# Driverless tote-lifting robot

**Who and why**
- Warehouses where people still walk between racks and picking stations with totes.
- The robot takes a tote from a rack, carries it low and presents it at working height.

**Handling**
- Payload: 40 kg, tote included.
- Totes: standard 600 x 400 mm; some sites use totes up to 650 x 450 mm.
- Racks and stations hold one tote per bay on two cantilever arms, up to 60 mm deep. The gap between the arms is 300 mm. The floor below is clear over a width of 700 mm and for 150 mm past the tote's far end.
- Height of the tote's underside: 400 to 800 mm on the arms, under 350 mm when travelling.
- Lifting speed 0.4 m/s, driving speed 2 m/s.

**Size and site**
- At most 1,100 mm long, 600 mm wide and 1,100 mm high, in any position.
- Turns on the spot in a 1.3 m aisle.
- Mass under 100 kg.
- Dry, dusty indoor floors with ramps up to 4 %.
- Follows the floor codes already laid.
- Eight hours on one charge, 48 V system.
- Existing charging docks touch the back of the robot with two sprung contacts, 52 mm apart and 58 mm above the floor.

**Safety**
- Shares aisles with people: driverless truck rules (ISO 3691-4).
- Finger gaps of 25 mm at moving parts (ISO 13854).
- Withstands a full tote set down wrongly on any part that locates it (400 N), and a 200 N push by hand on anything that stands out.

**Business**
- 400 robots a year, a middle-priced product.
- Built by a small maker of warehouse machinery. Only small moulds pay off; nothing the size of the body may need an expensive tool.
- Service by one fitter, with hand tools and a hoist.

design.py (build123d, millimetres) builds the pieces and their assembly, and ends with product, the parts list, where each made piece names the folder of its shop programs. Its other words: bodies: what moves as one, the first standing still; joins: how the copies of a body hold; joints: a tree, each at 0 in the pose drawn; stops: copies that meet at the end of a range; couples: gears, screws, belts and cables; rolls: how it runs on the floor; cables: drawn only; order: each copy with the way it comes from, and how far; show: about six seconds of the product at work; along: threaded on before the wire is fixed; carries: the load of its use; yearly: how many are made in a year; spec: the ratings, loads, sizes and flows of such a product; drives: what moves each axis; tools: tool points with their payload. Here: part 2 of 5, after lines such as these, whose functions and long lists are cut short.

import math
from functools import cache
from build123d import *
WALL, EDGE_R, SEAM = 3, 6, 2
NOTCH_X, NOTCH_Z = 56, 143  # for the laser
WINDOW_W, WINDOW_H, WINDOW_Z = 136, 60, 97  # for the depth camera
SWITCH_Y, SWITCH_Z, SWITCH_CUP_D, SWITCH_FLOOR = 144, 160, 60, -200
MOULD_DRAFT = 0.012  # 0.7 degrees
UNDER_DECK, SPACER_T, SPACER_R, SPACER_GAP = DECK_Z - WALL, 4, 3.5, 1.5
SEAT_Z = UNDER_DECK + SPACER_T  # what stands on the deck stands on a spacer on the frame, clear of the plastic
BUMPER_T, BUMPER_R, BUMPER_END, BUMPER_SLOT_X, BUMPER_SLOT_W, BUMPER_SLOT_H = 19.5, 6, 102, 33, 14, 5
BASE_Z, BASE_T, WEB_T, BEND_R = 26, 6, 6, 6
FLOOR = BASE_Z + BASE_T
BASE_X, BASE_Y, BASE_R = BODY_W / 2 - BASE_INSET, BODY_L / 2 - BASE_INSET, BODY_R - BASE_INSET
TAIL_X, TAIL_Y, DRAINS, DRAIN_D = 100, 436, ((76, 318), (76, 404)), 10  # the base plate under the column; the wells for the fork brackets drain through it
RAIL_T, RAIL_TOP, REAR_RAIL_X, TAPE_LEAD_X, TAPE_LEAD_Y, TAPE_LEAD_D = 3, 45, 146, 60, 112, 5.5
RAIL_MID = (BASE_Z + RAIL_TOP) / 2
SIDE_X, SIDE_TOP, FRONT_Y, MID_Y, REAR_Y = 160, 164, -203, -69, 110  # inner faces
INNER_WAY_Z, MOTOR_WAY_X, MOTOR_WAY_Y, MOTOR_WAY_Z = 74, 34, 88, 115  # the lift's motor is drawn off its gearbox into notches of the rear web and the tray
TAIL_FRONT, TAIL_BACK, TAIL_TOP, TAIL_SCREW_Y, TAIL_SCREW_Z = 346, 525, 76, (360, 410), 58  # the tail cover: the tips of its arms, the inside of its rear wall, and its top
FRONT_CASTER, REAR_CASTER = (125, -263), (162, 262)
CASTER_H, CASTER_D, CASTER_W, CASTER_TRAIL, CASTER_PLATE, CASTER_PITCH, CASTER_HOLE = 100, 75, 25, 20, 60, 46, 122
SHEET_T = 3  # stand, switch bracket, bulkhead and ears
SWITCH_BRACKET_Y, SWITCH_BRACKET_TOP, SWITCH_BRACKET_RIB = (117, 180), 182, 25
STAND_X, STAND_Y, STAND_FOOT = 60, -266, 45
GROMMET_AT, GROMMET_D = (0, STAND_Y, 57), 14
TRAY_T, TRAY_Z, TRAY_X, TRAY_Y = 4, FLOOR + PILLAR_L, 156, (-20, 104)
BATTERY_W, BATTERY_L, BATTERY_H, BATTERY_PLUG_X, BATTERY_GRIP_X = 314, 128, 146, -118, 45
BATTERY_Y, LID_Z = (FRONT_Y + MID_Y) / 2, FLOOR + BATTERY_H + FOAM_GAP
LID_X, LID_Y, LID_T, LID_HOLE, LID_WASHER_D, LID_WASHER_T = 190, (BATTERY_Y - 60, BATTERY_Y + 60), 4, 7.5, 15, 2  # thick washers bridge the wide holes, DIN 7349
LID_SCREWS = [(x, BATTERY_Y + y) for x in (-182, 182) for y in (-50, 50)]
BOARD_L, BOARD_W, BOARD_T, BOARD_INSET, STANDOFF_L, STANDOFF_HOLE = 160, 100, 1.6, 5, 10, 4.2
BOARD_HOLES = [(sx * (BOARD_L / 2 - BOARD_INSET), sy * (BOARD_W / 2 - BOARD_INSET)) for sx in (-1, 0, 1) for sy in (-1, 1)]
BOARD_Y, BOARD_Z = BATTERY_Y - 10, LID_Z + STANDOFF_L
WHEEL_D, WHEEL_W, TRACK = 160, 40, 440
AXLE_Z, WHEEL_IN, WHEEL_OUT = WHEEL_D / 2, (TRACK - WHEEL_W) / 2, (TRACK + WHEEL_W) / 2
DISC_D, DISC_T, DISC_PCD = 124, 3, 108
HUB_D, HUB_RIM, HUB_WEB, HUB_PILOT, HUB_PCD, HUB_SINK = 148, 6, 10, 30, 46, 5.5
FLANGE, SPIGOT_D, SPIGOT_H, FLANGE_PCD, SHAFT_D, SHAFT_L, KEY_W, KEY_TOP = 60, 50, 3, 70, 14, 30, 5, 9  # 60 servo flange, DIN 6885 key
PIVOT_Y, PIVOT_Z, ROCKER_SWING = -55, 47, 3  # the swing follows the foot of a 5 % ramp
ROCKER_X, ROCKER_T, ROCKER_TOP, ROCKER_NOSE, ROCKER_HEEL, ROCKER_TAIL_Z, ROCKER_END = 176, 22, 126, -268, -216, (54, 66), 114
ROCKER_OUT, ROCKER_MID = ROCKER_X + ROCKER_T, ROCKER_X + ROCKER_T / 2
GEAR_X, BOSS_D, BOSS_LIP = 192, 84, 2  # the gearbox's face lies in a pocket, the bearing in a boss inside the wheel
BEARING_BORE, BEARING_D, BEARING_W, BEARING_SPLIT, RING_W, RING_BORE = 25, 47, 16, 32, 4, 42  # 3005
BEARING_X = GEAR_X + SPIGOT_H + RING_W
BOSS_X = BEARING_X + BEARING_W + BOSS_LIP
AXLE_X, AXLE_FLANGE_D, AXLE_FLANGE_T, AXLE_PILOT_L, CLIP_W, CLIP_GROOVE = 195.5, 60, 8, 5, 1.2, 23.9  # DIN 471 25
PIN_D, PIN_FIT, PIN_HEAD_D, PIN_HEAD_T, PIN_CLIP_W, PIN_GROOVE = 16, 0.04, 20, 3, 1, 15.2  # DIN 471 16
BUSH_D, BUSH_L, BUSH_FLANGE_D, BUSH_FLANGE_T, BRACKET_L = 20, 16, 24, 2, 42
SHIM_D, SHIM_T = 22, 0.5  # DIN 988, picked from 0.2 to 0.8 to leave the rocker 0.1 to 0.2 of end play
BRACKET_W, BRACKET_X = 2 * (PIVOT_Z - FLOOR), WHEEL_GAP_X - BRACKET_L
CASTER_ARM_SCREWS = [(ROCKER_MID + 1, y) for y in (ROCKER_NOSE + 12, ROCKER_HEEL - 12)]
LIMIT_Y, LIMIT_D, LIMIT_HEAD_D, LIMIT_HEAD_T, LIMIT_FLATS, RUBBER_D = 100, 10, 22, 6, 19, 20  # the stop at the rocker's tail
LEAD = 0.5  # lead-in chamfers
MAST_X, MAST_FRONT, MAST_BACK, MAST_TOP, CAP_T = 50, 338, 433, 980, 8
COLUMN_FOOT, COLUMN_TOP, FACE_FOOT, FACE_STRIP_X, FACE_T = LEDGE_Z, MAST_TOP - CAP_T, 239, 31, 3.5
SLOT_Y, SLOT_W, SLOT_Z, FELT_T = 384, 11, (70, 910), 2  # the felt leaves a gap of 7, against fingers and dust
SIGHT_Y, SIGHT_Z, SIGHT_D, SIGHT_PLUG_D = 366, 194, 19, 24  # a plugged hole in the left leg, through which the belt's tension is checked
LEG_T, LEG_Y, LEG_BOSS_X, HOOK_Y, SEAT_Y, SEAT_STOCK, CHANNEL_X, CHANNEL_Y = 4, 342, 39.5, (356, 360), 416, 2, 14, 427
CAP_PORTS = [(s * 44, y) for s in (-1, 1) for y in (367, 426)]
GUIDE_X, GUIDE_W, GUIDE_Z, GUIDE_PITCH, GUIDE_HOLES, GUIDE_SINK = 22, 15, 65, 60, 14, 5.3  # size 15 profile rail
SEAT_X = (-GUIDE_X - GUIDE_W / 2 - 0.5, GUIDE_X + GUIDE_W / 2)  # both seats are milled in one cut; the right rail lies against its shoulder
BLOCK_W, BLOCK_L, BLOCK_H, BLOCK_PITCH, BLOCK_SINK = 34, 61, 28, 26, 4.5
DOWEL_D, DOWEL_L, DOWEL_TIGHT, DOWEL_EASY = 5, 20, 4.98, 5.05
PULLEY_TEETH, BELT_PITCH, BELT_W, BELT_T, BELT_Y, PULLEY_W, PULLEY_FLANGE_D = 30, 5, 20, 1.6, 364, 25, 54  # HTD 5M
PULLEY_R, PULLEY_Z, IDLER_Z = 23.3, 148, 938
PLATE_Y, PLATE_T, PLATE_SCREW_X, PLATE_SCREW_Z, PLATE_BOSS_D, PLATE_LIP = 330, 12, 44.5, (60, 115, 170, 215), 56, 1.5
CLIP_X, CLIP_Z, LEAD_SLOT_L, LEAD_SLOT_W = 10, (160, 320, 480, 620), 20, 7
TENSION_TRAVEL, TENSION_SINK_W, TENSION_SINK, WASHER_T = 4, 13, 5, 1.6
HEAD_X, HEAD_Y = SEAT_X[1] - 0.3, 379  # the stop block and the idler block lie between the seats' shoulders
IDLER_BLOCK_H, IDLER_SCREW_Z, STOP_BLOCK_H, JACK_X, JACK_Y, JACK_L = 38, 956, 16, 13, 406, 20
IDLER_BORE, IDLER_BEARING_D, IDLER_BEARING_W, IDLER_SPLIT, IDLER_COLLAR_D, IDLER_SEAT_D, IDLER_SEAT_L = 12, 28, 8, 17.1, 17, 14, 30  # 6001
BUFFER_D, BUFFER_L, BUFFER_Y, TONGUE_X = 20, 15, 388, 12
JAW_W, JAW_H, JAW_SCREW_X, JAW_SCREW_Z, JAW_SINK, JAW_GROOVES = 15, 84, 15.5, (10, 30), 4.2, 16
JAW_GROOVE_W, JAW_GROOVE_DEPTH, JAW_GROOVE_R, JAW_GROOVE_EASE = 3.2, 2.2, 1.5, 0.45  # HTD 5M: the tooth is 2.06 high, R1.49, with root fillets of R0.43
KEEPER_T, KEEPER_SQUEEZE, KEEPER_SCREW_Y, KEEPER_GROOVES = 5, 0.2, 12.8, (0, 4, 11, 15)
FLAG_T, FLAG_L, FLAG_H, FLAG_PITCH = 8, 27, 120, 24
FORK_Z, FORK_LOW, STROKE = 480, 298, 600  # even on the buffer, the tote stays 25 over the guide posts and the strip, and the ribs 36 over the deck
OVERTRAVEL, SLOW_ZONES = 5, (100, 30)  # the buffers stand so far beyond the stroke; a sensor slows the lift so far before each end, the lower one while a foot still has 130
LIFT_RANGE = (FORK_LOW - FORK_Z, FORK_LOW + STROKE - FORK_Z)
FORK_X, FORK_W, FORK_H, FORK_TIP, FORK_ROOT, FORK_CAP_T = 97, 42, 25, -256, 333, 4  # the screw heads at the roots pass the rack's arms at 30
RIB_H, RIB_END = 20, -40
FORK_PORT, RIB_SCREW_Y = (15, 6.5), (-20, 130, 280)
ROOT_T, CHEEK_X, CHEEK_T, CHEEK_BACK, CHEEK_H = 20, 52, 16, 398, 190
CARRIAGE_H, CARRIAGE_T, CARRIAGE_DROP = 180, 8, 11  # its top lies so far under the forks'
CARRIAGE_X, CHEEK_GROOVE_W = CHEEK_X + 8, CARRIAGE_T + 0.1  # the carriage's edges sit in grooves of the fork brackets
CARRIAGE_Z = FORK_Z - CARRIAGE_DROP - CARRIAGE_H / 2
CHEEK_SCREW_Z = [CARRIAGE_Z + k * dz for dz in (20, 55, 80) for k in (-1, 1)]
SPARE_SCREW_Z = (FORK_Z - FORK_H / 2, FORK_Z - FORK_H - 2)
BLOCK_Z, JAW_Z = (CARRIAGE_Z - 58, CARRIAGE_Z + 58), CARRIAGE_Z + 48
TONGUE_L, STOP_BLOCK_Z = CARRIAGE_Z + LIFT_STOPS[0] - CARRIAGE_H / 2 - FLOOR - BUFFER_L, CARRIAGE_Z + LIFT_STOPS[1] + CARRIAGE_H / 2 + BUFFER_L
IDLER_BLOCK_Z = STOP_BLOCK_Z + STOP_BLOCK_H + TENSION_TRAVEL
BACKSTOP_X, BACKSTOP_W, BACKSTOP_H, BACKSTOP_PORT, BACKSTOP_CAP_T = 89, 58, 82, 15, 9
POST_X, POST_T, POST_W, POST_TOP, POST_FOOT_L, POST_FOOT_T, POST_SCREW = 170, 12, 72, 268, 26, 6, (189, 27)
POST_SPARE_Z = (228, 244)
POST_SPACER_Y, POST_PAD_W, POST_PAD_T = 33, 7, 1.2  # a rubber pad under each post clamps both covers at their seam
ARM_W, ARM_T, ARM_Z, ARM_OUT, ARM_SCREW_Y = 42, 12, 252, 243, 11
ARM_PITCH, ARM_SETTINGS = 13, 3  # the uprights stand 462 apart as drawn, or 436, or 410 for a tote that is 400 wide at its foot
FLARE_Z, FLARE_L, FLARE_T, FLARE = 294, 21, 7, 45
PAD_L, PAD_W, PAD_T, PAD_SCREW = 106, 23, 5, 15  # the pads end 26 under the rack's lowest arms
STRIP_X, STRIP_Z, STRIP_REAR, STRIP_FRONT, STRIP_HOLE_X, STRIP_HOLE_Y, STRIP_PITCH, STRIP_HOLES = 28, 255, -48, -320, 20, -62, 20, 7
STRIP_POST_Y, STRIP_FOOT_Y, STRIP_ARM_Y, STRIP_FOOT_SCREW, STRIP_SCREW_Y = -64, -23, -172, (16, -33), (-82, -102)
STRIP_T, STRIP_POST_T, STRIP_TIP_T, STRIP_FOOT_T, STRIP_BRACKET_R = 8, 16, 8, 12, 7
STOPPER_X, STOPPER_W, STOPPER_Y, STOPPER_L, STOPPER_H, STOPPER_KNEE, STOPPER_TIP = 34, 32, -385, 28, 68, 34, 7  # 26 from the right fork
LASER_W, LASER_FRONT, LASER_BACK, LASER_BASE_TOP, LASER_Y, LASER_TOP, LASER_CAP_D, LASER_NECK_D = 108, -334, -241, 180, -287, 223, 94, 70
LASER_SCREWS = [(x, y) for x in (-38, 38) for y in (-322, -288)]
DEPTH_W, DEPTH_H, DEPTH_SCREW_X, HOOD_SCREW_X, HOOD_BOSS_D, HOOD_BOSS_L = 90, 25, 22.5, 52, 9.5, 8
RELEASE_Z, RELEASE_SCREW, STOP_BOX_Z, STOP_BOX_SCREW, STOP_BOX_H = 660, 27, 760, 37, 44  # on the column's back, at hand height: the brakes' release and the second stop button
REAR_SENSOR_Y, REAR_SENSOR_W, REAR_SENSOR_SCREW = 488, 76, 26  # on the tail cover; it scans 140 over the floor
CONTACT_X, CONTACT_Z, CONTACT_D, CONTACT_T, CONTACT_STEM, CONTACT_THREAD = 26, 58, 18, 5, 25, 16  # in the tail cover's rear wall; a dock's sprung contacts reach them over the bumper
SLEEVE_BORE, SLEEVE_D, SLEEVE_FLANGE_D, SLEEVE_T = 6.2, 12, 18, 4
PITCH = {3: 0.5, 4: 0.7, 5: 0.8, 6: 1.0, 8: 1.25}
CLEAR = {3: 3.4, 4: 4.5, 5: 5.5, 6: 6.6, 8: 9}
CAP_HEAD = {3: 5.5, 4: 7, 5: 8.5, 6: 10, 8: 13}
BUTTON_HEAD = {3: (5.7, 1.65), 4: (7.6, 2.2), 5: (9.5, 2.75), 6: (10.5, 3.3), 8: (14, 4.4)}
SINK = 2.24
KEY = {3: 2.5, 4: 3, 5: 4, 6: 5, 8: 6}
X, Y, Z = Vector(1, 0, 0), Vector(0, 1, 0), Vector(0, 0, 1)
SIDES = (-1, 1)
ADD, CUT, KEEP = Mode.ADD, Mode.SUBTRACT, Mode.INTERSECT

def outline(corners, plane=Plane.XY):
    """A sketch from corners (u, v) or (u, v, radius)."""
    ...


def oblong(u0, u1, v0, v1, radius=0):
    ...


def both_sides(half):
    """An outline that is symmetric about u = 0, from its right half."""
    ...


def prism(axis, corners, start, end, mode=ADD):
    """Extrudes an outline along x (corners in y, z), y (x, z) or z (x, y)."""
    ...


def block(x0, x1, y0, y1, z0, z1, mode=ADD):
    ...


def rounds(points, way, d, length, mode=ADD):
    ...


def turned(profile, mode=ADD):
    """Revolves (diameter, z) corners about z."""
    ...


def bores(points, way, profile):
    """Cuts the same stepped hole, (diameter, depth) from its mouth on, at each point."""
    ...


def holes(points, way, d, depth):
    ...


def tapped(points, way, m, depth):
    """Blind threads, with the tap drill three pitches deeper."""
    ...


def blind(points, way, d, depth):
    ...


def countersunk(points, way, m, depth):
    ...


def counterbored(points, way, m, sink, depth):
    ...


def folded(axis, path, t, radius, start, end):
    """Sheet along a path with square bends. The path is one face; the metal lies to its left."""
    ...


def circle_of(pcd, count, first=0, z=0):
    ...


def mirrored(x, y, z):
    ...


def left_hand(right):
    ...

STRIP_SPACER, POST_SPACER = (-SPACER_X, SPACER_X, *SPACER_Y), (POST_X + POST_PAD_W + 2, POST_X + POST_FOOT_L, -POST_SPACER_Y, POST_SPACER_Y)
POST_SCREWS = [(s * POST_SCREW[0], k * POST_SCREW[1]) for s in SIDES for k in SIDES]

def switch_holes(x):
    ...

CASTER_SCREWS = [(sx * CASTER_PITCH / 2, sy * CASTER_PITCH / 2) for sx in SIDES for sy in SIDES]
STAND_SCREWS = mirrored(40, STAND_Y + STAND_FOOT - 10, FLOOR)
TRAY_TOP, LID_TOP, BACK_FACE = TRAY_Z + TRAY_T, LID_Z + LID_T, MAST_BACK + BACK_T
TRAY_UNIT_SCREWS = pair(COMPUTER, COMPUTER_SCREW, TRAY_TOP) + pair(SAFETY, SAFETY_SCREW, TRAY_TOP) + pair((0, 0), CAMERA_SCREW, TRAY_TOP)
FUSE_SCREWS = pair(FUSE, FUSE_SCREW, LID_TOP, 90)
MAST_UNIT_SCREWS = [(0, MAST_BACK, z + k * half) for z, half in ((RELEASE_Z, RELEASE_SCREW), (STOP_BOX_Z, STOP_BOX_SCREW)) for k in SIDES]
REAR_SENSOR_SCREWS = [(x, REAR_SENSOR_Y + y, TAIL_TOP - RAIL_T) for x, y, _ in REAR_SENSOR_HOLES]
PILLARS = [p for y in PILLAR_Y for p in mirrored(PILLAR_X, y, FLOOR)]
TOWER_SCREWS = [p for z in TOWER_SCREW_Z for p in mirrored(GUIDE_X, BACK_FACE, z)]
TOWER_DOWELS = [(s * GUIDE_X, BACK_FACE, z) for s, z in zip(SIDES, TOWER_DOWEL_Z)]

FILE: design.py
# The stretches of the base plate's edge and of the tail cover that carry a bumper: corners, their radius, the carrier's screws and the lead's way in, as (x, y, way out). Of a pair, the right one is given.
RIMS = {
    "front": ([(BASE_X, -BUMPER_END), (BASE_X, -BASE_Y), (-BASE_X, -BASE_Y), (-BASE_X, -BUMPER_END)], BASE_R,
              [*[(s * BASE_X, -BUMPER_END - 30, X * s) for s in SIDES], *[(k * REAR_RAIL_X, -BASE_Y, -Y) for k in (-1, 0, 1)]], (-BASE_X, -TAPE_LEAD_Y, -X)),
    "rear": ([(REAR_RAIL_X, BASE_Y), (BASE_X, BASE_Y), (BASE_X, BUMPER_END)], BASE_R, [(BASE_X, BUMPER_END + 30, X), (REAR_RAIL_X + 7, BASE_Y, Y)], (BASE_X, TAPE_LEAD_Y, X)),
    "tail": ([(-TAIL_X, TAIL_BACK), (TAIL_X, TAIL_BACK)], 0, [(k * 80, TAIL_BACK, Y) for k in (-1, 0, 1)], (TAPE_LEAD_X, TAIL_BACK, Y)),
    "tail side": ([(TAIL_X, TAIL_BACK), (TAIL_X, TAIL_FRONT)], 0, [(TAIL_X, TAIL_FRONT + 14 + k * 66, X) for k in range(3)], (TAIL_X, TAIL_BACK - 16, X)),
}
MITRES = {"tail": (0, 1), "tail side": (0,)}  # the tail's edges are straight lengths: the ends at which they meet


def rim_holes(places, d, depth):
    for x, y, way in places:
        holes([(x, y, RAIL_MID)], way, d, depth)


def make_bumper_rail(rim):
    corners, radius, fixings, lead_in = RIMS[rim]
    with BuildPart() as part:
        folded("z", corners, RAIL_T, radius, BASE_Z, RAIL_TOP)
        rim_holes(fixings, 3, RAIL_T)
        rim_holes([lead_in], TAPE_LEAD_D, RAIL_T)
    return part.part


def make_tail_cover():
    """A hood over the charge contacts' studs. It carries the rear sensor and the tail's bumpers, and its arms are screwed to the mast webs."""
    under, front, bend = TAIL_TOP - RAIL_T, BACK_FACE + 1, RAIL_T + 1  # each fold ends 1 short of the next
    with BuildPart() as part:
        folded("y", [(-TAIL_X, BASE_Z), (-TAIL_X, under), (TAIL_X, under), (TAIL_X, BASE_Z)], RAIL_T, RAIL_T, front, TAIL_BACK - bend)
        folded("x", [(front, under), (TAIL_BACK, under), (TAIL_BACK, BASE_Z)], RAIL_T, RAIL_T, bend - TAIL_X, TAIL_X - bend)
        for s in SIDES:
            prism("x", [(TAIL_FRONT, BASE_Z, 3), (TAIL_BACK, BASE_Z), (TAIL_BACK, under - bend), (TAIL_FRONT, under - bend, 6)], s * TAIL_X, s * (TAIL_X + RAIL_T))
            holes([(s * TAIL_X, y, TAIL_SCREW_Z) for y in TAIL_SCREW_Y], X * s, CLEAR[6], RAIL_T)
        for rim, side in (("tail", 1), ("tail side", -1), ("tail side", 1)):
            for places, d in ((RIMS[rim][2], 3), (RIMS[rim][3:], TAPE_LEAD_D)):
                rim_holes([(side * x, y, way * side) for x, y, way in places], d, RAIL_T)
        holes(mirrored(CONTACT_X, TAIL_BACK, CONTACT_Z), Y, SLEEVE_D + 0.3, RAIL_T)
        holes(REAR_SENSOR_SCREWS, Z, CLEAR[5], RAIL_T)
        holes([(0, REAR_SENSOR_Y, under)], Z, 20, RAIL_T)  # its plug
    return part.part


def make_sensor_stand():
    with BuildPart() as part:
        folded("x", [(LASER_FRONT + 2, NOTCH_Z - SHEET_T), (STAND_Y, NOTCH_Z - SHEET_T), (STAND_Y, FLOOR), (STAND_Y + STAND_FOOT, FLOOR)], SHEET_T, SHEET_T, -STAND_X, STAND_X)
        holes(STAND_SCREWS, Z, CLEAR[5], SHEET_T)
        holes([(x, y, NOTCH_Z) for x, y in LASER_SCREWS], -Z, CLEAR[5], SHEET_T)
        holes(mirrored(DEPTH_SCREW_X, STAND_Y, WINDOW_Z), Y, CLEAR[3], SHEET_T)
        holes(mirrored(HOOD_SCREW_X, STAND_Y, WINDOW_Z), Y, CLEAR[4], SHEET_T)
        holes([(0, STAND_Y, WINDOW_Z), GROMMET_AT], Y, GROMMET_D, SHEET_T)  # camera and sounder leads
    return part.part


def make_switch_bracket():
    x, (front, back) = SWITCH_FLOOR + WALL, SWITCH_BRACKET_Y
    with BuildPart() as part:
        folded("z", [(x + SWITCH_BRACKET_RIB, back), (x, back), (x, front)], SHEET_T, SHEET_T, FLOOR, SWITCH_BRACKET_TOP)
        switch_holes(x)
    return part.part


def make_battery_lid():
    """Lies on the side webs' tabs; its holes leave the screws 1.25 all round."""
    with BuildPart() as part:
        prism("z", oblong(-LID_X, LID_X, *LID_Y, 4), LID_Z, LID_TOP)
        prism("z", oblong(BATTERY_PLUG_X - 17, BATTERY_PLUG_X + 17, BATTERY_Y - 36, BATTERY_Y + 36, 4), LID_Z, LID_TOP, CUT)
        holes([(x, y, LID_Z) for x, y in LID_SCREWS], Z, LID_HOLE, LID_T)
        holes([(x, BOARD_Y + y, LID_Z) for x, y in BOARD_HOLES], Z, STANDOFF_HOLE, LID_T)
        holes(FUSE_SCREWS, -Z, 4, LID_T)
    return part.part


def make_electronics_tray():
    with BuildPart() as part:
        prism("z", oblong(-TRAY_X, TRAY_X, *TRAY_Y, 4), TRAY_Z, TRAY_TOP)
        holes([(0, 0, TRAY_Z)], Z, 22, TRAY_T)  # the floor camera's lens
        prism("z", both_sides([(18, 50, 6), (18, MOTOR_WAY_Y, 4), (MOTOR_WAY_X, MOTOR_WAY_Y, 4), (MOTOR_WAY_X, REAR_Y)]), TRAY_Z, TRAY_TOP, CUT)  # for cables, and for the lift's motor
        holes(TRAY_UNIT_SCREWS, -Z, 4, TRAY_T)
        holes([(x, y, TRAY_Z) for x, y, _ in PILLARS], Z, CLEAR[5], TRAY_T)
    return part.part


def make_controller_board():
    with BuildPart() as part:
        prism("z", oblong(-BOARD_L / 2, BOARD_L / 2, -BOARD_W / 2, BOARD_W / 2), 0, BOARD_T)
        holes([(x, y, 0) for x, y in BOARD_HOLES], Z, 3.2, BOARD_T)
    return part.part


def make_charge_contact():
    with BuildPart() as part:
        turned([(0, -CONTACT_STEM), (4.6, -CONTACT_STEM), (6, 0.7 - CONTACT_STEM), (6, 0), (CONTACT_D, 0), (CONTACT_D, CONTACT_T - 1), (CONTACT_D - 2, CONTACT_T), (0, CONTACT_T)])
    return part.part


def make_contact_sleeve():
    neck = RAIL_T / 2 - 0.2
    with BuildPart() as part:
        turned([(SLEEVE_BORE, -neck), (SLEEVE_D, -neck), (SLEEVE_D, 0), (SLEEVE_FLANGE_D, 0), (SLEEVE_FLANGE_D, SLEEVE_T), (SLEEVE_BORE, SLEEVE_T)])
    return part.part


# ================================================================ wheel drives; in the round pieces z points outward along the axle
SEAT_DEPTH = BEARING_X + BEARING_W - GEAR_X


def bearing_seat(at, way, depth, through):
    """A gearbox's register and an H7 seat behind it; the gearbox's spigot holds the outer rings against the lip."""
    bores([at], way, [(SPIGOT_D + 2 * LEAD, 0), (SPIGOT_D, LEAD), (SPIGOT_D, SPIGOT_H + LEAD), (BEARING_D + 2 * LEAD, SPIGOT_H + LEAD), (BEARING_D, SPIGOT_H + 2 * LEAD),
                      (BEARING_D, depth), (RING_BORE, depth), (RING_BORE, through)])


@cache
def make_right_rocker():
    (low, high), nose, pocket = ROCKER_TAIL_Z, CASTER_H + WEB_T, FLANGE / 2 + 1
    with BuildPart() as part:
        prism("x", [(ROCKER_END, low, 1), (ROCKER_END, high, 1), (62, high, 10), (BOSS_D / 2, ROCKER_TOP, 16), (ROCKER_NOSE, ROCKER_TOP, 4), (ROCKER_NOSE, nose), (ROCKER_HEEL + 12, nose, 40),
                    (-100, 92, 20), (-72, FLOOR, 14), (36, FLOOR, 12), (58, low, 10)], ROCKER_X, ROCKER_OUT)
        rounds([(ROCKER_OUT, 0, AXLE_Z)], X, BOSS_D, BOSS_X - ROCKER_OUT)
        prism("x", oblong(-pocket, pocket, AXLE_Z - pocket, AXLE_Z + pocket, 5), ROCKER_X, GEAR_X, CUT)
        bearing_seat((GEAR_X, 0, AXLE_Z), X, SEAT_DEPTH, BOSS_X - GEAR_X)
        holes([(GEAR_X, y, AXLE_Z + z) for y, z, _ in circle_of(FLANGE_PCD, 4, 45)], X, CLEAR[5], BOSS_X - GEAR_X)
        bores([(ROCKER_OUT, PIVOT_Y, PIVOT_Z)], -X, [(PIN_HEAD_D + 2, 0), (PIN_HEAD_D + 2, PIN_HEAD_T), (PIN_D, PIN_HEAD_T), (PIN_D, ROCKER_T)])
        holes([(x, y, nose) for x, y in CASTER_ARM_SCREWS], Z, 6, ROCKER_TOP - nose)
        holes([(ROCKER_MID, LIMIT_Y, low)], Z, LIMIT_D + 3, high - low)
    return part.part


def make_left_rocker():
    return left_hand(make_right_rocker())


def make_caster_arm():
    (x, y), half = FRONT_CASTER, CASTER_PLATE / 2
    with BuildPart() as part:
        prism("z", [(x - half, y - half, 5), (x + half, y - half, 5), (x + half, ROCKER_NOSE, 6), (ROCKER_OUT, ROCKER_NOSE, 3), (ROCKER_OUT, ROCKER_HEEL, 3), (x + half, ROCKER_HEEL, 20), (x - half, y + half, 5)],
              CASTER_H, CASTER_H + WEB_T)
        holes([(x + u, y + v, CASTER_H) for u, v in CASTER_SCREWS], Z, 6, WEB_T)
        holes([(u, v, CASTER_H) for u, v in CASTER_ARM_SCREWS], Z, CLEAR[6], WEB_T)
    return part.part


def make_pivot_bracket():
    """Square bar, faced to length; the two are reamed in line after welding."""
    with BuildPart() as part:
        prism("z", oblong(-BRACKET_W / 2, BRACKET_W / 2, -BRACKET_W / 2, BRACKET_W / 2), 0, BRACKET_L)
        bores([(0, 0, 0)], Z, [(BUSH_D + 2 * LEAD, 0), (BUSH_D, LEAD), (BUSH_D, BRACKET_L - LEAD), (BUSH_D + 2 * LEAD, BRACKET_L)])
    return part.part


PIN_SEAT = ROCKER_T - PIN_HEAD_T
PIN_GROOVE_AT = PIN_SEAT + BRACKET_L + 2 * BUSH_FLANGE_T + SHIM_T + 0.1
PIN_L = PIN_GROOVE_AT + 4


def make_pivot_pin():
    """Tight in the rocker, and running in the bracket's bushes."""
    easy, tight, groove = PIN_D - PIN_FIT, PIN_D + PIN_FIT, PIN_GROOVE_AT + PIN_CLIP_W + 0.1
    with BuildPart() as part:
        turned([(0, -PIN_L), (easy - 2, -PIN_L), (easy, 1 - PIN_L), (easy, -groove), (PIN_GROOVE, -groove), (PIN_GROOVE, -PIN_GROOVE_AT), (easy, -PIN_GROOVE_AT), (easy, -PIN_SEAT), (tight, 0.2 - PIN_SEAT),
                (tight, 0), (PIN_HEAD_D, 0), (PIN_HEAD_D, PIN_HEAD_T), (0, PIN_HEAD_T)])
    return part.part


def tail_meets(face_z, reach, swing):
    """How far over the base plate a face of the swung rocker's tail meets the rim of a stop."""
    swing = math.radians(swing)
    return round(PIVOT_Z + (face_z - PIVOT_Z) / math.cos(swing) + (LIMIT_Y + reach - PIVOT_Y) * math.tan(swing) - FLOOR, 2)


RUBBER_H, LIMIT_L = tail_meets(ROCKER_TAIL_Z[0], RUBBER_D / 2, -ROCKER_SWING), tail_meets(ROCKER_TAIL_Z[1], LIMIT_HEAD_D / 2, ROCKER_SWING)


def make_stop_post():
    top = LIMIT_L + LIMIT_HEAD_T
    with BuildPart() as part:
        turned([(0, 0), (LIMIT_D - 2 * LEAD, 0), (LIMIT_D, LEAD), (LIMIT_D, LIMIT_L), (LIMIT_HEAD_D, LIMIT_L), (LIMIT_HEAD_D, top), (0, top)])
        for s in SIDES:  # spanner flats
            block(s * LIMIT_FLATS / 2, s * LIMIT_HEAD_D, -LIMIT_HEAD_D, LIMIT_HEAD_D, top - 4, top, CUT)
        tapped([(0, 0, 0)], Z, 6, 12)
    return part.part


def ring(bore, outside, z0, z1):
    with BuildPart() as part:
        turned(oblong(bore, outside, z0, z1))
    return part.part


def make_bearing_ring():
    return ring(RING_BORE, BEARING_D - 0.1, 0, RING_W)


AXLE_GROOVE, AXLE_COLLAR, AXLE_FACE = BEARING_X - AXLE_X, BEARING_X + BEARING_W - AXLE_X, WHEEL_OUT - HUB_WEB - AXLE_X
AXLE_L = AXLE_FACE + AXLE_PILOT_L


def make_axle():
    pilot, flange = HUB_PILOT - 0.04, AXLE_FACE - AXLE_FLANGE_T
    with BuildPart() as part:
        turned([(SHAFT_D + 2 * LEAD, 0), (BEARING_BORE - 2 * LEAD, 0), (BEARING_BORE, LEAD), (BEARING_BORE, AXLE_GROOVE - CLIP_W - 0.1), (CLIP_GROOVE, AXLE_GROOVE - CLIP_W - 0.1), (CLIP_GROOVE, AXLE_GROOVE),
                (BEARING_BORE, AXLE_GROOVE), (BEARING_BORE, AXLE_COLLAR), (HUB_PILOT, AXLE_COLLAR), (HUB_PILOT, flange), (AXLE_FLANGE_D, flange), (AXLE_FLANGE_D, AXLE_FACE), (pilot, AXLE_FACE),
                (pilot, AXLE_L - LEAD), (pilot - 2 * LEAD, AXLE_L), (SHAFT_D, AXLE_L), (SHAFT_D, LEAD)])
        block(0, KEY_TOP + 0.3, -KEY_W / 2, KEY_W / 2, 0, AXLE_L, CUT)
        holes(circle_of(HUB_PCD, 6, 30, AXLE_FACE), -Z, 5, AXLE_FLANGE_T)
    return part.part


def make_wheel_hub():
    """Its rim is knurled and primed for the tyre."""
    dish, web = HUB_D - 2 * HUB_RIM, WHEEL_W - HUB_WEB
    with BuildPart() as part:
        turned([(dish, 0), (HUB_D, 0), (HUB_D, WHEEL_W), (HUB_PILOT, WHEEL_W), (HUB_PILOT, web + LEAD), (HUB_PILOT + 2 * LEAD, web), (dish, web, 3)])
        counterbored(circle_of(HUB_PCD, 6, 30, WHEEL_W), -Z, 5, HUB_SINK, HUB_WEB)
        holes(circle_of(DISC_PCD, 3, 0, WHEEL_W), -Z, 4, HUB_WEB)
    return part.part


def make_tyre():
    with BuildPart() as part:
        shoulder = WHEEL_D - WHEEL_W * 2 * MOULD_DRAFT  # a slight crown
        turned([(HUB_D, 0), (shoulder, 0, 3), (WHEEL_D, WHEEL_W / 2), (shoulder, WHEEL_W, 3), (HUB_D, WHEEL_W)])
    return part.part


def make_wheel_disc():
    with BuildPart() as part:
        rounds([(0, 0, 0)], Z, DISC_D, DISC_T)
        holes(circle_of(DISC_PCD, 3), Z, CLEAR[4], DISC_T)
    return part.part


# ================================================================ column
GUIDE_L = GUIDE_HOLES * GUIDE_PITCH
GUIDE_SCREW_Z = [GUIDE_Z + (k + 0.5) * GUIDE_PITCH for k in range(GUIDE_HOLES)]
SENSOR_Z = [CARRIAGE_Z + end - k * (zone - FLAG_H / 2) for k, end, zone in zip(SIDES, LIFT_RANGE, SLOW_ZONES)]
SENSOR_SCREWS = [(0, CHANNEL_Y, z + k * 10) for z in SENSOR_Z for k in SIDES]
CARRIAGE_Y = (SLOT_Y - CARRIAGE_T / 2, SLOT_Y + CARRIAGE_T / 2)
PLATE_SCREWS = [p for z in PLATE_SCREW_Z for p in mirrored(PLATE_SCREW_X, PLATE_Y, z)]
PLATE_DOWELS, PLATE_DOWEL_DEPTH = mirrored(PLATE_SCREW_X, LEG_Y, PULLEY_Z), 10
STOP_BLOCK_SCREWS = mirrored(GUIDE_X, MAST_BACK, STOP_BLOCK_Z + STOP_BLOCK_H / 2)
LEAD_SLOTS = [(-CLIP_X, MAST_BACK, z) for z in (RELEASE_Z, STOP_BOX_Z)]


def column_section():
    """Two thick-edged legs with a groove for the face cover, two rail seats with a hollow cell beside each, a cable channel between them, and four screw ports."""
    leg, raw = MAST_X - LEG_T, SEAT_Y - SEAT_STOCK
    with BuildSketch() as section:
        add(outline(both_sides([(CHANNEL_X, CHANNEL_Y, 2), (CHANNEL_X, raw, 0.5), (leg, raw, 2), (leg, 376, 1), (LEG_BOSS_X, 372, 1), (LEG_BOSS_X, HOOK_Y[1], 1), (leg - 2, HOOK_Y[1], 1), (leg - 2, HOOK_Y[0], 1),
                                (LEG_BOSS_X, HOOK_Y[0], 0.5), (LEG_BOSS_X, LEG_Y, 0.5), (MAST_X, LEG_Y, 0.5), (MAST_X, MAST_BACK, 5)])))
        with Locations(*[(s * 34.5, (SEAT_Y + MAST_BACK) / 2) for s in SIDES]):
            RectangleRounded(8, 9, 2, mode=CUT)
        with Locations(*CAP_PORTS):
            Circle((5 - PITCH[5]) / 2, mode=CUT)
    return section.sketch


def make_column():
    with BuildPart() as part:
        extrude(column_section().moved(Location(Z * COLUMN_FOOT)), amount=COLUMN_TOP - COLUMN_FOOT, dir=Z)
        with BuildSketch(Plane.YZ):
            with Locations((SLOT_Y, sum(SLOT_Z) / 2)):
                SlotOverall(SLOT_Z[1] - SLOT_Z[0], SLOT_W, rotation=90)
        extrude(amount=MAST_X, both=True, mode=CUT)
        holes([(-MAST_X, SIGHT_Y, SIGHT_Z)], X, SIGHT_D, MAST_X - LEG_BOSS_X)
        holes([(x, y, COLUMN_TOP) for x, y in CAP_PORTS], -Z, 5, 14)
        block(*SEAT_X, SEAT_Y - SEAT_STOCK, SEAT_Y, COLUMN_FOOT, COLUMN_TOP, CUT)
        tapped([p for z in GUIDE_SCREW_Z for p in mirrored(GUIDE_X, SEAT_Y, z)], Y, 4, 12)
        for places, d in ((TOWER_SCREWS, 6), (TOWER_DOWELS, DOWEL_EASY), (STOP_BLOCK_SCREWS, CLEAR[8])):
            holes([(x, SEAT_Y, z) for x, _, z in places], Y, d, MAST_BACK - SEAT_Y)
        tapped([(x, LEG_Y, z) for x, _, z in PLATE_SCREWS], Y, 5, 10)
        blind(PLATE_DOWELS, Y, DOWEL_EASY, PLATE_DOWEL_DEPTH)
        for width, depth in ((TENSION_SINK_W, TENSION_SINK), (CLEAR[6], MAST_BACK - SEAT_Y)):  # the idler is clamped from behind once the belt is tight
            with BuildSketch(Plane.XZ.offset(-MAST_BACK)):
                with Locations(*[(s * GUIDE_X, IDLER_SCREW_Z) for s in SIDES]):
                    SlotCenterToCenter(2 * TENSION_TRAVEL, width, rotation=90)
            extrude(amount=depth, mode=CUT)
        holes(SENSOR_SCREWS, Y, 3, MAST_BACK - CHANNEL_Y)
        holes(MAST_UNIT_SCREWS, -Y, 4, MAST_BACK - CHANNEL_Y)
        with BuildSketch(Plane.XZ.offset(-MAST_BACK)):  # the leads of the units on its back enter the channel aslant
            with Locations(*[(x, z) for x, _, z in LEAD_SLOTS]):
                SlotCenterToCenter(LEAD_SLOT_L, LEAD_SLOT_W, rotation=90)
        extrude(amount=MAST_BACK - SEAT_Y, mode=CUT)
    return part.part


def face_section():
    """A bright plate with two grooves; its hooks slide down in the grooves of the column's legs."""
    back, stem, toe, wall = MAST_FRONT + FACE_T, LEG_BOSS_X - 0.4, HOOK_Y[0] + 0.4, 2.6
    return outline(both_sides([(FACE_STRIP_X - 1, MAST_FRONT), (FACE_STRIP_X - 1, MAST_FRONT + 1), (FACE_STRIP_X + 1, MAST_FRONT + 1), (FACE_STRIP_X + 1, MAST_FRONT), (MAST_X, MAST_FRONT, 3), (MAST_X, back),
                               (stem, back), (stem, toe), (stem + 3, toe), (stem + 3, toe + wall), (stem - wall, toe + wall, 1), (stem - wall, back, 1)]))


def make_face_cover():
    with BuildPart() as part:
        extrude(face_section().moved(Location(Z * FACE_FOOT)), amount=COLUMN_TOP - FACE_FOOT, dir=Z)
    return part.part

def make_mast_cap():
    with BuildPart() as part:
        prism("z", oblong(-MAST_X - 1, MAST_X + 1, MAST_FRONT - 1, MAST_BACK + 1, 5), COLUMN_TOP, MAST_TOP)
        chamfer(part.edges().group_by(Axis.Z)[-1], 1)
        countersunk([(x, y, MAST_TOP) for x, y in CAP_PORTS], -Z, 5, CAP_T)
    return part.part


LIFT_FLANGE_SCREWS = [(x, PLATE_Y + PLATE_T, PULLEY_Z + z) for x, z, _ in circle_of(FLANGE_PCD, 4, 45)]

PULLEY_SEAT = SPIGOT_H + BEARING_W


def make_motor_plate():
    """Closes the column's foot, and carries the lift's gearbox and the bearing that takes the belt's pull off it."""
    with BuildPart() as part:
        prism("y", oblong(-MAST_X, MAST_X, COLUMN_FOOT, FACE_FOOT), PLATE_Y, PLATE_Y + PLATE_T)
        rounds([(0, PLATE_Y, PULLEY_Z)], Y, PLATE_BOSS_D, PULLEY_SEAT + PLATE_LIP)
        bearing_seat((0, PLATE_Y, PULLEY_Z), Y, PULLEY_SEAT, PULLEY_SEAT + PLATE_LIP)
        holes(LIFT_FLANGE_SCREWS, -Y, CLEAR[5], PLATE_T)
        holes(PLATE_SCREWS, Y, CLEAR[5], PLATE_T)
        holes(PLATE_DOWELS, -Y, DOWEL_TIGHT, PLATE_T)
    return part.part


def make_stop_block():
    """Carries the upper buffer, and the idler's jack screws stand on it."""
    with BuildPart() as part:
        prism("z", oblong(-HEAD_X, HEAD_X, HEAD_Y, SEAT_Y), STOP_BLOCK_Z, STOP_BLOCK_Z + STOP_BLOCK_H)
        tapped([(x, SEAT_Y, z) for x, _, z in STOP_BLOCK_SCREWS], -Y, 8, 16)
        tapped([(0, BUFFER_Y, STOP_BLOCK_Z)], Z, 6, 8)
    return part.part


JACKS, JACK_THREAD = mirrored(JACK_X, JACK_Y, IDLER_BLOCK_Z), JACK_L - TENSION_TRAVEL


def make_idler_block():
    with BuildPart() as part:
        prism("y", oblong(-HEAD_X, HEAD_X, IDLER_BLOCK_Z, IDLER_BLOCK_Z + IDLER_BLOCK_H, 3), HEAD_Y, SEAT_Y)
        bores([(0, HEAD_Y, IDLER_Z)], Y, [(IDLER_SEAT_D + 2 * LEAD, 0), (IDLER_SEAT_D, LEAD), (IDLER_SEAT_D, SEAT_Y - HEAD_Y)])
        tapped(mirrored(GUIDE_X, SEAT_Y, IDLER_SCREW_Z), -Y, 6, 14)
        bores(JACKS, Z, [(6, 0), (6, JACK_THREAD + 2), (6 - PITCH[6], JACK_THREAD + 2), (6 - PITCH[6], IDLER_BLOCK_H)])  # a key reaches the jack screws from above
    return part.part


IDLER_BEARING_Y = [BELT_Y - 2 - IDLER_BEARING_W, BELT_Y + 2]
IDLER_COLLAR = HEAD_Y - IDLER_BEARING_Y[1] - IDLER_BEARING_W
IDLER_GROOVE, IDLER_GROOVE_D, IDLER_NOSE = HEAD_Y - IDLER_BEARING_Y[0], 11.5, 3.5  # DIN 471 12
IDLER_PRESS_D, IDLER_JOURNAL_D = IDLER_SEAT_D + 0.05, IDLER_BORE - 0.01  # the inner rings stand still, and slide on: g6


def make_idler_pin():
    tip, d = IDLER_GROOVE + IDLER_NOSE, IDLER_JOURNAL_D
    with BuildPart() as part:
        turned([(0, -IDLER_SEAT_L), (IDLER_PRESS_D - 2 * LEAD, -IDLER_SEAT_L), (IDLER_PRESS_D, LEAD - IDLER_SEAT_L), (IDLER_PRESS_D, 0), (IDLER_COLLAR_D, 0), (IDLER_COLLAR_D, IDLER_COLLAR), (d, IDLER_COLLAR),
                (d, IDLER_GROOVE), (IDLER_GROOVE_D, IDLER_GROOVE), (IDLER_GROOVE_D, IDLER_GROOVE + 1.1), (d, IDLER_GROOVE + 1.1), (d, tip - LEAD), (d - 2 * LEAD, tip), (0, tip)])
    return part.part


# ================================================================ carriage and forks
BLOCK_SCREWS = [(s * GUIDE_X + i * BLOCK_PITCH / 2, CARRIAGE_Y[0], z + k * BLOCK_PITCH / 2) for s in SIDES for z in BLOCK_Z for i in SIDES for k in SIDES]
JAW_X, JAW_L = PULLEY_R, 2 * (CARRIAGE_Y[0] - BELT_Y)  # its toothed face lies against the inside of the right strand
JAW_HOLES = [(JAW_SCREW_X - JAW_X, k * z) for z in JAW_SCREW_Z for k in SIDES]
JAW_SCREWS = [(JAW_X + x, CARRIAGE_Y[0], JAW_Z + z) for x, z in JAW_HOLES]
JAW_TEETH = [(k - (JAW_GROOVES - 1) / 2) * BELT_PITCH for k in range(JAW_GROOVES)]
KEEPER_HOLES = [(0, s * KEEPER_SCREW_Y, JAW_TEETH[k]) for k in KEEPER_GROOVES for s in SIDES]
KEEPER_FOOT, KEEPER_WAY = BELT_T - KEEPER_SQUEEZE, BELT_W + 0.5
FLAG_SCREWS = [(0, CARRIAGE_Y[0], CARRIAGE_Z + k * FLAG_PITCH / 2) for k in SIDES]


def make_carriage():
    with BuildPart() as part:
        low = CARRIAGE_Z - CARRIAGE_H / 2  # a tongue reaches down to the lower buffer
        prism("y", both_sides([(TONGUE_X, low - TONGUE_L), (TONGUE_X, low, 7), (CARRIAGE_X, low), (CARRIAGE_X, low + CARRIAGE_H)]), *CARRIAGE_Y)
        counterbored(BLOCK_SCREWS + FLAG_SCREWS, Y, 4, BLOCK_SINK, CARRIAGE_T)
        holes(JAW_SCREWS, Y, 4, CARRIAGE_T)
        for s in SIDES:
            tapped([(s * CARRIAGE_X, SLOT_Y, z) for z in CHEEK_SCREW_Z], -X * s, 4, 10)
    return part.part


def make_sensor_flag():
    """Long enough to cover a sensor from the start of its slow zone to the buffer."""
    with BuildPart() as part:
        prism("x", oblong(0, FLAG_L, -FLAG_H / 2, FLAG_H / 2, 1), -FLAG_T / 2, FLAG_T / 2)
        tapped([(0, 0, k * FLAG_PITCH / 2) for k in SIDES], Y, 4, 10)
    return part.part


def make_belt_jaw():
    """A clamp plate with a groove for each of 16 teeth, which bear 1180 N. It is screwed to the carriage."""
    flank, mouth = JAW_GROOVE_W / 2, JAW_GROOVE_W / 2 + JAW_GROOVE_EASE
    groove = both_sides([(mouth, 0), (flank, -JAW_GROOVE_EASE), (flank, -JAW_GROOVE_DEPTH, JAW_GROOVE_R)])
    with BuildPart() as part:
        block(-JAW_W, 0, -JAW_L / 2, JAW_L / 2, -JAW_H / 2, JAW_H / 2)
        for z in JAW_TEETH:
            prism("y", [(c[1], z + c[0], *c[2:]) for c in groove], -JAW_L / 2, JAW_L / 2, CUT)
        tapped(KEEPER_HOLES, -X, 3, 11)
        counterbored([(x, -JAW_L / 2, z) for x, z in JAW_HOLES], Y, 4, JAW_SINK, JAW_L)
    return part.part


def make_belt_keeper():
    """Screwed down until its feet meet the jaw, it presses the belt's teeth into their grooves."""
    edge = JAW_L / 2 - 0.25
    with BuildPart() as part:
        block(0, KEEPER_FOOT + KEEPER_T, -edge, edge, -JAW_H / 2, JAW_H / 2)
        block(0, KEEPER_FOOT, -KEEPER_WAY / 2, KEEPER_WAY / 2, -JAW_H / 2, JAW_H / 2, CUT)
        holes(KEEPER_HOLES, X, CLEAR[3], KEEPER_FOOT + KEEPER_T)
    return part.part


ROOT_OUT, ROOT_FOOT, ROOT_BACK = FORK_X + FORK_W / 2, FORK_Z - FORK_H - RIB_H, FORK_ROOT + ROOT_T
FORK_PORTS = [(i * FORK_PORT[0], k * FORK_PORT[1]) for i in SIDES for k in SIDES]
ROOT_SCREWS = [(FORK_X + x, FORK_Z - FORK_H / 2 + z) for x, z in FORK_PORTS] + [(FORK_X + i * FORK_PORT[0], ROOT_FOOT + RIB_H / 2 - 2) for i in SIDES]
BACKSTOP_SCREWS = [(BACKSTOP_X + i * BACKSTOP_PORT, FORK_ROOT + ROOT_T / 2) for i in SIDES]
CHEEK_SINK = 4.2


@cache
def make_right_fork_bracket():
    with BuildPart() as part:
        prism("x", [(FORK_ROOT, FORK_Z), (FORK_ROOT, FORK_Z - CHEEK_H, 4), (CHEEK_BACK, FORK_Z - CHEEK_H, 4), (CHEEK_BACK, FORK_Z, 4)], CHEEK_X, CHEEK_X + CHEEK_T)
        block(CHEEK_X, ROOT_OUT, FORK_ROOT, ROOT_BACK, ROOT_FOOT, FORK_Z)
        block(CHEEK_X, CARRIAGE_X, SLOT_Y - CHEEK_GROOVE_W / 2, SLOT_Y + CHEEK_GROOVE_W / 2, FORK_Z - CHEEK_H, FORK_Z, CUT)
        counterbored([(CHEEK_X + CHEEK_T, SLOT_Y, z) for z in CHEEK_SCREW_Z], -X, 4, CHEEK_SINK, CHEEK_T)
        holes([(x, FORK_ROOT, z) for x, z in ROOT_SCREWS], Y, CLEAR[4], ROOT_T)
        holes([(x, y, FORK_Z) for x, y in BACKSTOP_SCREWS], -Z, CLEAR[5], FORK_Z - ROOT_FOOT)
        tapped([(ROOT_OUT, FORK_ROOT + ROOT_T / 2, z) for z in SPARE_SCREW_Z], -X, 4, 7.2)  # spare threads, each plugged by a screw
    return part.part


def make_left_fork_bracket():
    return left_hand(make_right_fork_bracket())


def fork_section():
    """Two cells beside a web that takes the rib's screws, and a screw port in each corner."""
    with BuildSketch() as section:
        RectangleRounded(FORK_W, FORK_H, 1.5)
        for s in SIDES:
            cell = [(5, -9.5, 1), (10.5, -9.5, 1), (10.5, -2, 2), (18, -2, 1), (18, 2, 1), (10.5, 2, 2), (10.5, 9.5, 1), (5, 9.5, 1)]
            add(outline([(s * u, v, r) for u, v, r in cell][::s]), mode=CUT)
        with Locations(*FORK_PORTS):
            Circle((4 - PITCH[4]) / 2, mode=CUT)
    return section.sketch


FORK_L = FORK_ROOT - FORK_TIP - FORK_CAP_T


def make_fork_arm():
    """From its root at y = 0 forward."""
    with BuildPart() as part:
        extrude(Plane.XZ * fork_section(), amount=FORK_L, dir=-Y)
        holes([(x, 0, z) for x, z in FORK_PORTS], -Y, 4, 16)
        holes([(x, -FORK_L, z) for x, z in FORK_PORTS], Y, 4, 10)
        tapped([(0, y - FORK_ROOT, -FORK_H / 2) for y in RIB_SCREW_Y], Z, 5, 12)
    return part.part


RIB_L, RIB_WALL, RIB_SINK = FORK_ROOT - RIB_END, 4, 5.5
RIB_POCKETS = [(a + 12 - FORK_ROOT, b - 12 - FORK_ROOT) for a, b in zip(RIB_SCREW_Y, RIB_SCREW_Y[1:])]


def make_fork_rib():
    with BuildPart() as part:
        block(-FORK_W / 2, FORK_W / 2, -RIB_L, 0, -RIB_H, 0)
        for y0, y1 in RIB_POCKETS:
            prism("z", oblong(RIB_WALL - FORK_W / 2, FORK_W / 2 - RIB_WALL, y0, y1, 8), RIB_WALL - RIB_H, 0, CUT)
        counterbored([(0, y - FORK_ROOT, -RIB_H) for y in RIB_SCREW_Y], Z, 5, RIB_SINK, RIB_H)
        tapped([(x - FORK_X, 0, z - FORK_Z + FORK_H) for x, z in ROOT_SCREWS[4:]], -Y, 4, 16)
    return part.part


def make_fork_cap():
    with BuildPart() as part:
        prism("y", oblong(-FORK_W / 2, FORK_W / 2, -FORK_H / 2, FORK_H / 2, 1.5), 0, FORK_CAP_T)
        countersunk([(x, 0, z) for x, z in FORK_PORTS], Y, 4, FORK_CAP_T)
    return part.part


def backstop_section():
    with BuildSketch() as section:
        RectangleRounded(BACKSTOP_W, ROOT_T, 2)
        RectangleRounded(BACKSTOP_W - 5, ROOT_T - 5, 1, mode=CUT)
        with Locations(*[(i * BACKSTOP_PORT, 0) for i in SIDES]):
            Rectangle(2.5, ROOT_T - 2)
            Circle(4.6)
            Circle((5 - PITCH[5]) / 2, mode=CUT)
    return section.sketch


def make_back_stop():
    with BuildPart() as part:
        extrude(backstop_section(), amount=BACKSTOP_H, dir=Z)
        holes([(i * BACKSTOP_PORT, 0, 0) for i in SIDES], Z, 5, 12)
    return part.part


def make_back_stop_cap():
    x, y, plug = BACKSTOP_W / 2, ROOT_T / 2, 9.5
    with BuildPart() as part:
        extrude(outline(oblong(-x, x, -y, y, 2)), amount=BACKSTOP_CAP_T, taper=1)
        chamfer(part.edges().group_by(Axis.Z)[-1], 1)
        extrude(outline(oblong(-plug, plug, 2.55 - y, y - 2.55, 2)), amount=-6, taper=0.6)  # plug
        extrude(outline(oblong(1.8 - plug, plug - 1.8, 4 - y, y - 4, 1), Plane.XY.offset(-6)), amount=BACKSTOP_CAP_T + 3.5, taper=0.6, mode=CUT)
        for x0, x1 in ((plug + 0.5, x - 2.5), (2.5 - x, -plug - 0.5)):
            extrude(outline(oblong(x0, x1, 2.5 - y, y - 2.5, 1)), amount=BACKSTOP_CAP_T - 2.5, taper=1, mode=CUT)
    return part.part


# ================================================================ tote guides
ARM_SCREWS = [(POST_X + POST_T / 2, k * ARM_SCREW_Y) for k in SIDES]
POST_SPARES = [(POST_X, POST_SCREW[1], z) for z in POST_SPARE_Z]
ARM_NOTCH_W = ARM_W + 0.2


def make_guide_post():
    toe, foot = POST_X + POST_FOOT_L, SEAT_Z + POST_FOOT_T
    with BuildPart() as part:
        prism("y", [(POST_X, SEAT_Z), (toe, SEAT_Z), (toe, foot), (POST_X + POST_T, foot), (POST_X + POST_T, POST_TOP), (POST_X, POST_TOP)], -POST_W / 2, POST_W / 2)
        block(POST_X, toe, -ARM_NOTCH_W / 2, ARM_NOTCH_W / 2, ARM_Z, POST_TOP, CUT)
        holes([(x, y, SEAT_Z) for x, y in POST_SCREWS if x > 0], Z, CLEAR[6], POST_FOOT_T)
        tapped([(x, y, ARM_Z) for x, y in ARM_SCREWS], -Z, 6, 15)
        holes(POST_SPARES, X, 4, POST_T)  # spare threads, each plugged by a screw
    return part.part


def spacer(plan, places):
    with BuildPart() as part:
        prism("z", oblong(*plan, SPACER_R), UNDER_DECK, SEAT_Z)
        holes([(x, y, UNDER_DECK) for x, y, *_ in places], Z, CLEAR[6], SPACER_T)
    return part.part


def make_post_spacer():
    return spacer(POST_SPACER, POST_SCREWS[2:])


def make_post_pad():
    with BuildPart() as part:
        block(POST_X, POST_X + POST_PAD_W, -POST_W / 2, POST_W / 2, SEAT_Z - POST_PAD_T, SEAT_Z)
    return part.part


# the face of the guide arm that carries the pad: x runs up the slope, z points at the tote
FLARE_PLANE = Plane((ARM_OUT - ARM_T, 0, FLARE_Z), x_dir=X.rotate(Axis.Y, -FLARE), z_dir=Z.rotate(Axis.Y, -FLARE))
PAD_SCREWS = [(PAD_SCREW, k * ARM_SCREW_Y) for k in SIDES]


def on_flare(u, v, w):
    return tuple(FLARE_PLANE.from_local_coords((u, v, w)))


def make_guide_arm():
    tip, under = on_flare(FLARE_L, 0, 0), on_flare(FLARE_L, 0, -FLARE_T)
    armpit = under[2] - (under[0] - ARM_OUT) * math.tan(math.radians(FLARE))
    with BuildPart() as part:
        prism("y", [(POST_X, ARM_Z), (ARM_OUT, ARM_Z, 6), (ARM_OUT, armpit, 6), under[::2], tip[::2], (ARM_OUT - ARM_T, FLARE_Z), (ARM_OUT - ARM_T, ARM_Z + ARM_T, 6), (POST_X, ARM_Z + ARM_T)], -ARM_W / 2, ARM_W / 2)
        holes([(x + k * ARM_PITCH, y, ARM_Z) for x, y in ARM_SCREWS for k in range(ARM_SETTINGS)], Z, CLEAR[6], ARM_T)
        holes([on_flare(u, v, 0) for u, v in PAD_SCREWS], -FLARE_PLANE.z_dir, 4, FLARE_T)
    return part.part


def make_guide_pad():
    with BuildPart() as part:
        prism("z", oblong(0, PAD_W, -PAD_L / 2, PAD_L / 2, 3), 0, PAD_T)
        countersunk([(u, v, PAD_T) for u, v in PAD_SCREWS], -Z, 4, PAD_T)
    return part.part


STRIP_SCREWS = [p for y in STRIP_SCREW_Y for p in mirrored(STRIP_HOLE_X, y, STRIP_Z)]
STOPPER_SCREWS = [(STOPPER_X + i * 8, STOPPER_Y + STOPPER_L / 2) for i in SIDES]


def make_strip_spacer():
    return spacer(STRIP_SPACER, mirrored(*STRIP_FOOT_SCREW, SEAT_Z))


def make_strip_bracket():
    with BuildPart() as part:
        back, under, foot = STRIP_POST_Y + STRIP_POST_T, STRIP_Z - STRIP_POST_T, SEAT_Z + STRIP_FOOT_T
        prism("x", [(STRIP_ARM_Y, STRIP_Z), (STRIP_ARM_Y, STRIP_Z - STRIP_TIP_T), (STRIP_POST_Y, under, STRIP_BRACKET_R), (STRIP_POST_Y, SEAT_Z), (STRIP_FOOT_Y, SEAT_Z), (STRIP_FOOT_Y, foot),
                    (back, foot, STRIP_BRACKET_R), (back, STRIP_Z)], -STRIP_X, STRIP_X)
        holes(mirrored(*STRIP_FOOT_SCREW, SEAT_Z), Z, CLEAR[6], STRIP_FOOT_T)
        holes(STRIP_SCREWS, -Z, 4, STRIP_POST_T)
    return part.part


def make_strip():
    """Its rows of holes set the front stop 610 to 710 from the back stops, in steps of 20."""
    x0, x1, heel = STOPPER_X - STOPPER_W / 2, STOPPER_X + STOPPER_W / 2, STOPPER_Y + STOPPER_L
    with BuildPart() as part:
        prism("z", [(-STRIP_X, STRIP_REAR, 3), (-STRIP_X, STRIP_FRONT, 6), (x0 - 15, STRIP_FRONT, 10), (x0, heel + 12, 15), (x0, STOPPER_Y, 2), (x1, STOPPER_Y, 2), (x1, heel + 20, 15),
                    (STRIP_X, STRIP_FRONT + 40, 15), (STRIP_X, STRIP_REAR, 3)], STRIP_Z, STRIP_Z + STRIP_T)
        holes([p for k in range(STRIP_HOLES) for p in mirrored(STRIP_HOLE_X, STRIP_HOLE_Y - k * STRIP_PITCH, STRIP_Z)], Z, CLEAR[4], STRIP_T)
        holes([(0, STRIP_FRONT + 24, STRIP_Z)], Z, 10, STRIP_T)
        holes([(x, y, STRIP_Z) for x, y in STOPPER_SCREWS], Z, CLEAR[4], STRIP_T)
    return part.part


def make_front_stop():
    foot = STRIP_Z + STRIP_T
    with BuildPart() as part:
        prism("x", [(STOPPER_Y, foot), (STOPPER_Y + STOPPER_L, foot), (STOPPER_Y + STOPPER_L, foot + STOPPER_KNEE, 10), (STOPPER_Y + STOPPER_TIP, foot + STOPPER_H, 3), (STOPPER_Y, foot + STOPPER_H, 2)],
              STOPPER_X - STOPPER_W / 2, STOPPER_X + STOPPER_W / 2)
        tapped([(x, y, foot) for x, y in STOPPER_SCREWS], Z, 4, 14)
    return part.part


# ================================================================ bought parts, to their catalogue sizes
def hexagon(across_flats, z0, z1, mode=ADD):
    prism("z", [p[:2] for p in circle_of(across_flats / math.cos(math.pi / 6), 6)], z0, z1, mode)


@cache
def make_screw(name):
    standard, size = name.split(" M")
    m, length = map(int, size.split("x"))
    tip, key = [(0, -length), (m - 1, -length), (m, 0.5 - length)], KEY[m]
    if standard == "ISO4762":
        head, top = [(m, 0), (CAP_HEAD[m], 0), (CAP_HEAD[m], 0.9 * m), (0.9 * CAP_HEAD[m], m)], m
    elif standard == "ISO7380":
        d, top = BUTTON_HEAD[m]
        head, key = [(m, 0), (d, 0), (d, 0.15 * top), (0.8 * d, 0.65 * top), (0.45 * d, top)], 0.8 * key
    elif standard == "ISO10642":
        head, top, key = [(m, (1 - SINK) * m / 2), (SINK * m, 0)], 0, 0.8 * key
    else:
        head, top, key = [(m, 0)], 0, m / 2
    with BuildPart() as part:
        turned([*tip, *head, (0, top)])
        hexagon(key, top - 0.4 * m, top, CUT)
    return part.part


def make_nut(bore, across_flats, height):
    with BuildPart() as part:
        hexagon(across_flats, 0, height)
        holes([(0, 0, 0)], Z, bore, height)
    return part.part


def make_circlip(groove, outside, thick):
    with BuildPart() as part:
        turned(oblong(groove, outside, 0, thick))
        block(0, outside, -1, 1, 0, thick, CUT)
    return part.part


def square_flange(z0, z1):
    prism("z", oblong(-FLANGE / 2, FLANGE / 2, -FLANGE / 2, FLANGE / 2, 4), z0, z1)


def octagon(z0, z1):
    prism("z", [p[:2] for p in circle_of(FLANGE / math.cos(math.pi / 8), 8, 22.5)], z0, z1)


GEAR_FLANGE_T, COLLAR_D, COLLAR_Z, COLLAR_X, COLLAR_SEAT = 11, 36, 9, 11.5, 4


def make_gearbox_case(length):
    """Origin on the output face, the shaft toward +z."""
    with BuildPart() as part:
        square_flange(-GEAR_FLANGE_T, 0)
        square_flange(-length, GEAR_FLANGE_T - length)
        rounds([(0, 0, -length)], Z, FLANGE - 1, length)
        rounds([(0, 0, 0)], Z, SPIGOT_D, SPIGOT_H)
        bores([(0, 0, SPIGOT_H)], -Z, [(40, 0), (40, SPIGOT_H), (20, SPIGOT_H), (20, 11), (48, 11), (48, length - 30), (24, length - 30), (24, length - 11.1), (COLLAR_D + 2, length - 11.1), (COLLAR_D + 2, length - 0.5), (SPIGOT_D, length - 0.5), (SPIGOT_D, length + SPIGOT_H)])
        holes(circle_of(FLANGE_PCD, 4, 45), -Z, 5, length)
        holes([(-COLLAR_X, 0, COLLAR_Z - length)], Y, 8, FLANGE)  # for the key that tightens the hub
    return part.part


def make_gearbox_output(length):
    """The planet carrier with its keyed shaft."""
    with BuildPart() as part:
        turned([(0, -14), (46, -14), (46, -8.1), (19.95, -8.1), (19.95, 2), (SHAFT_D, 2), (SHAFT_D, SHAFT_L - LEAD), (SHAFT_D - 2 * LEAD, SHAFT_L), (0, SHAFT_L)])
        rounds(circle_of(28.2, 3, 0, -14), -Z, 19, length - 47)
        block(0, KEY_TOP, -KEY_W / 2, KEY_W / 2, 8, SHAFT_L - 2)
    return part.part
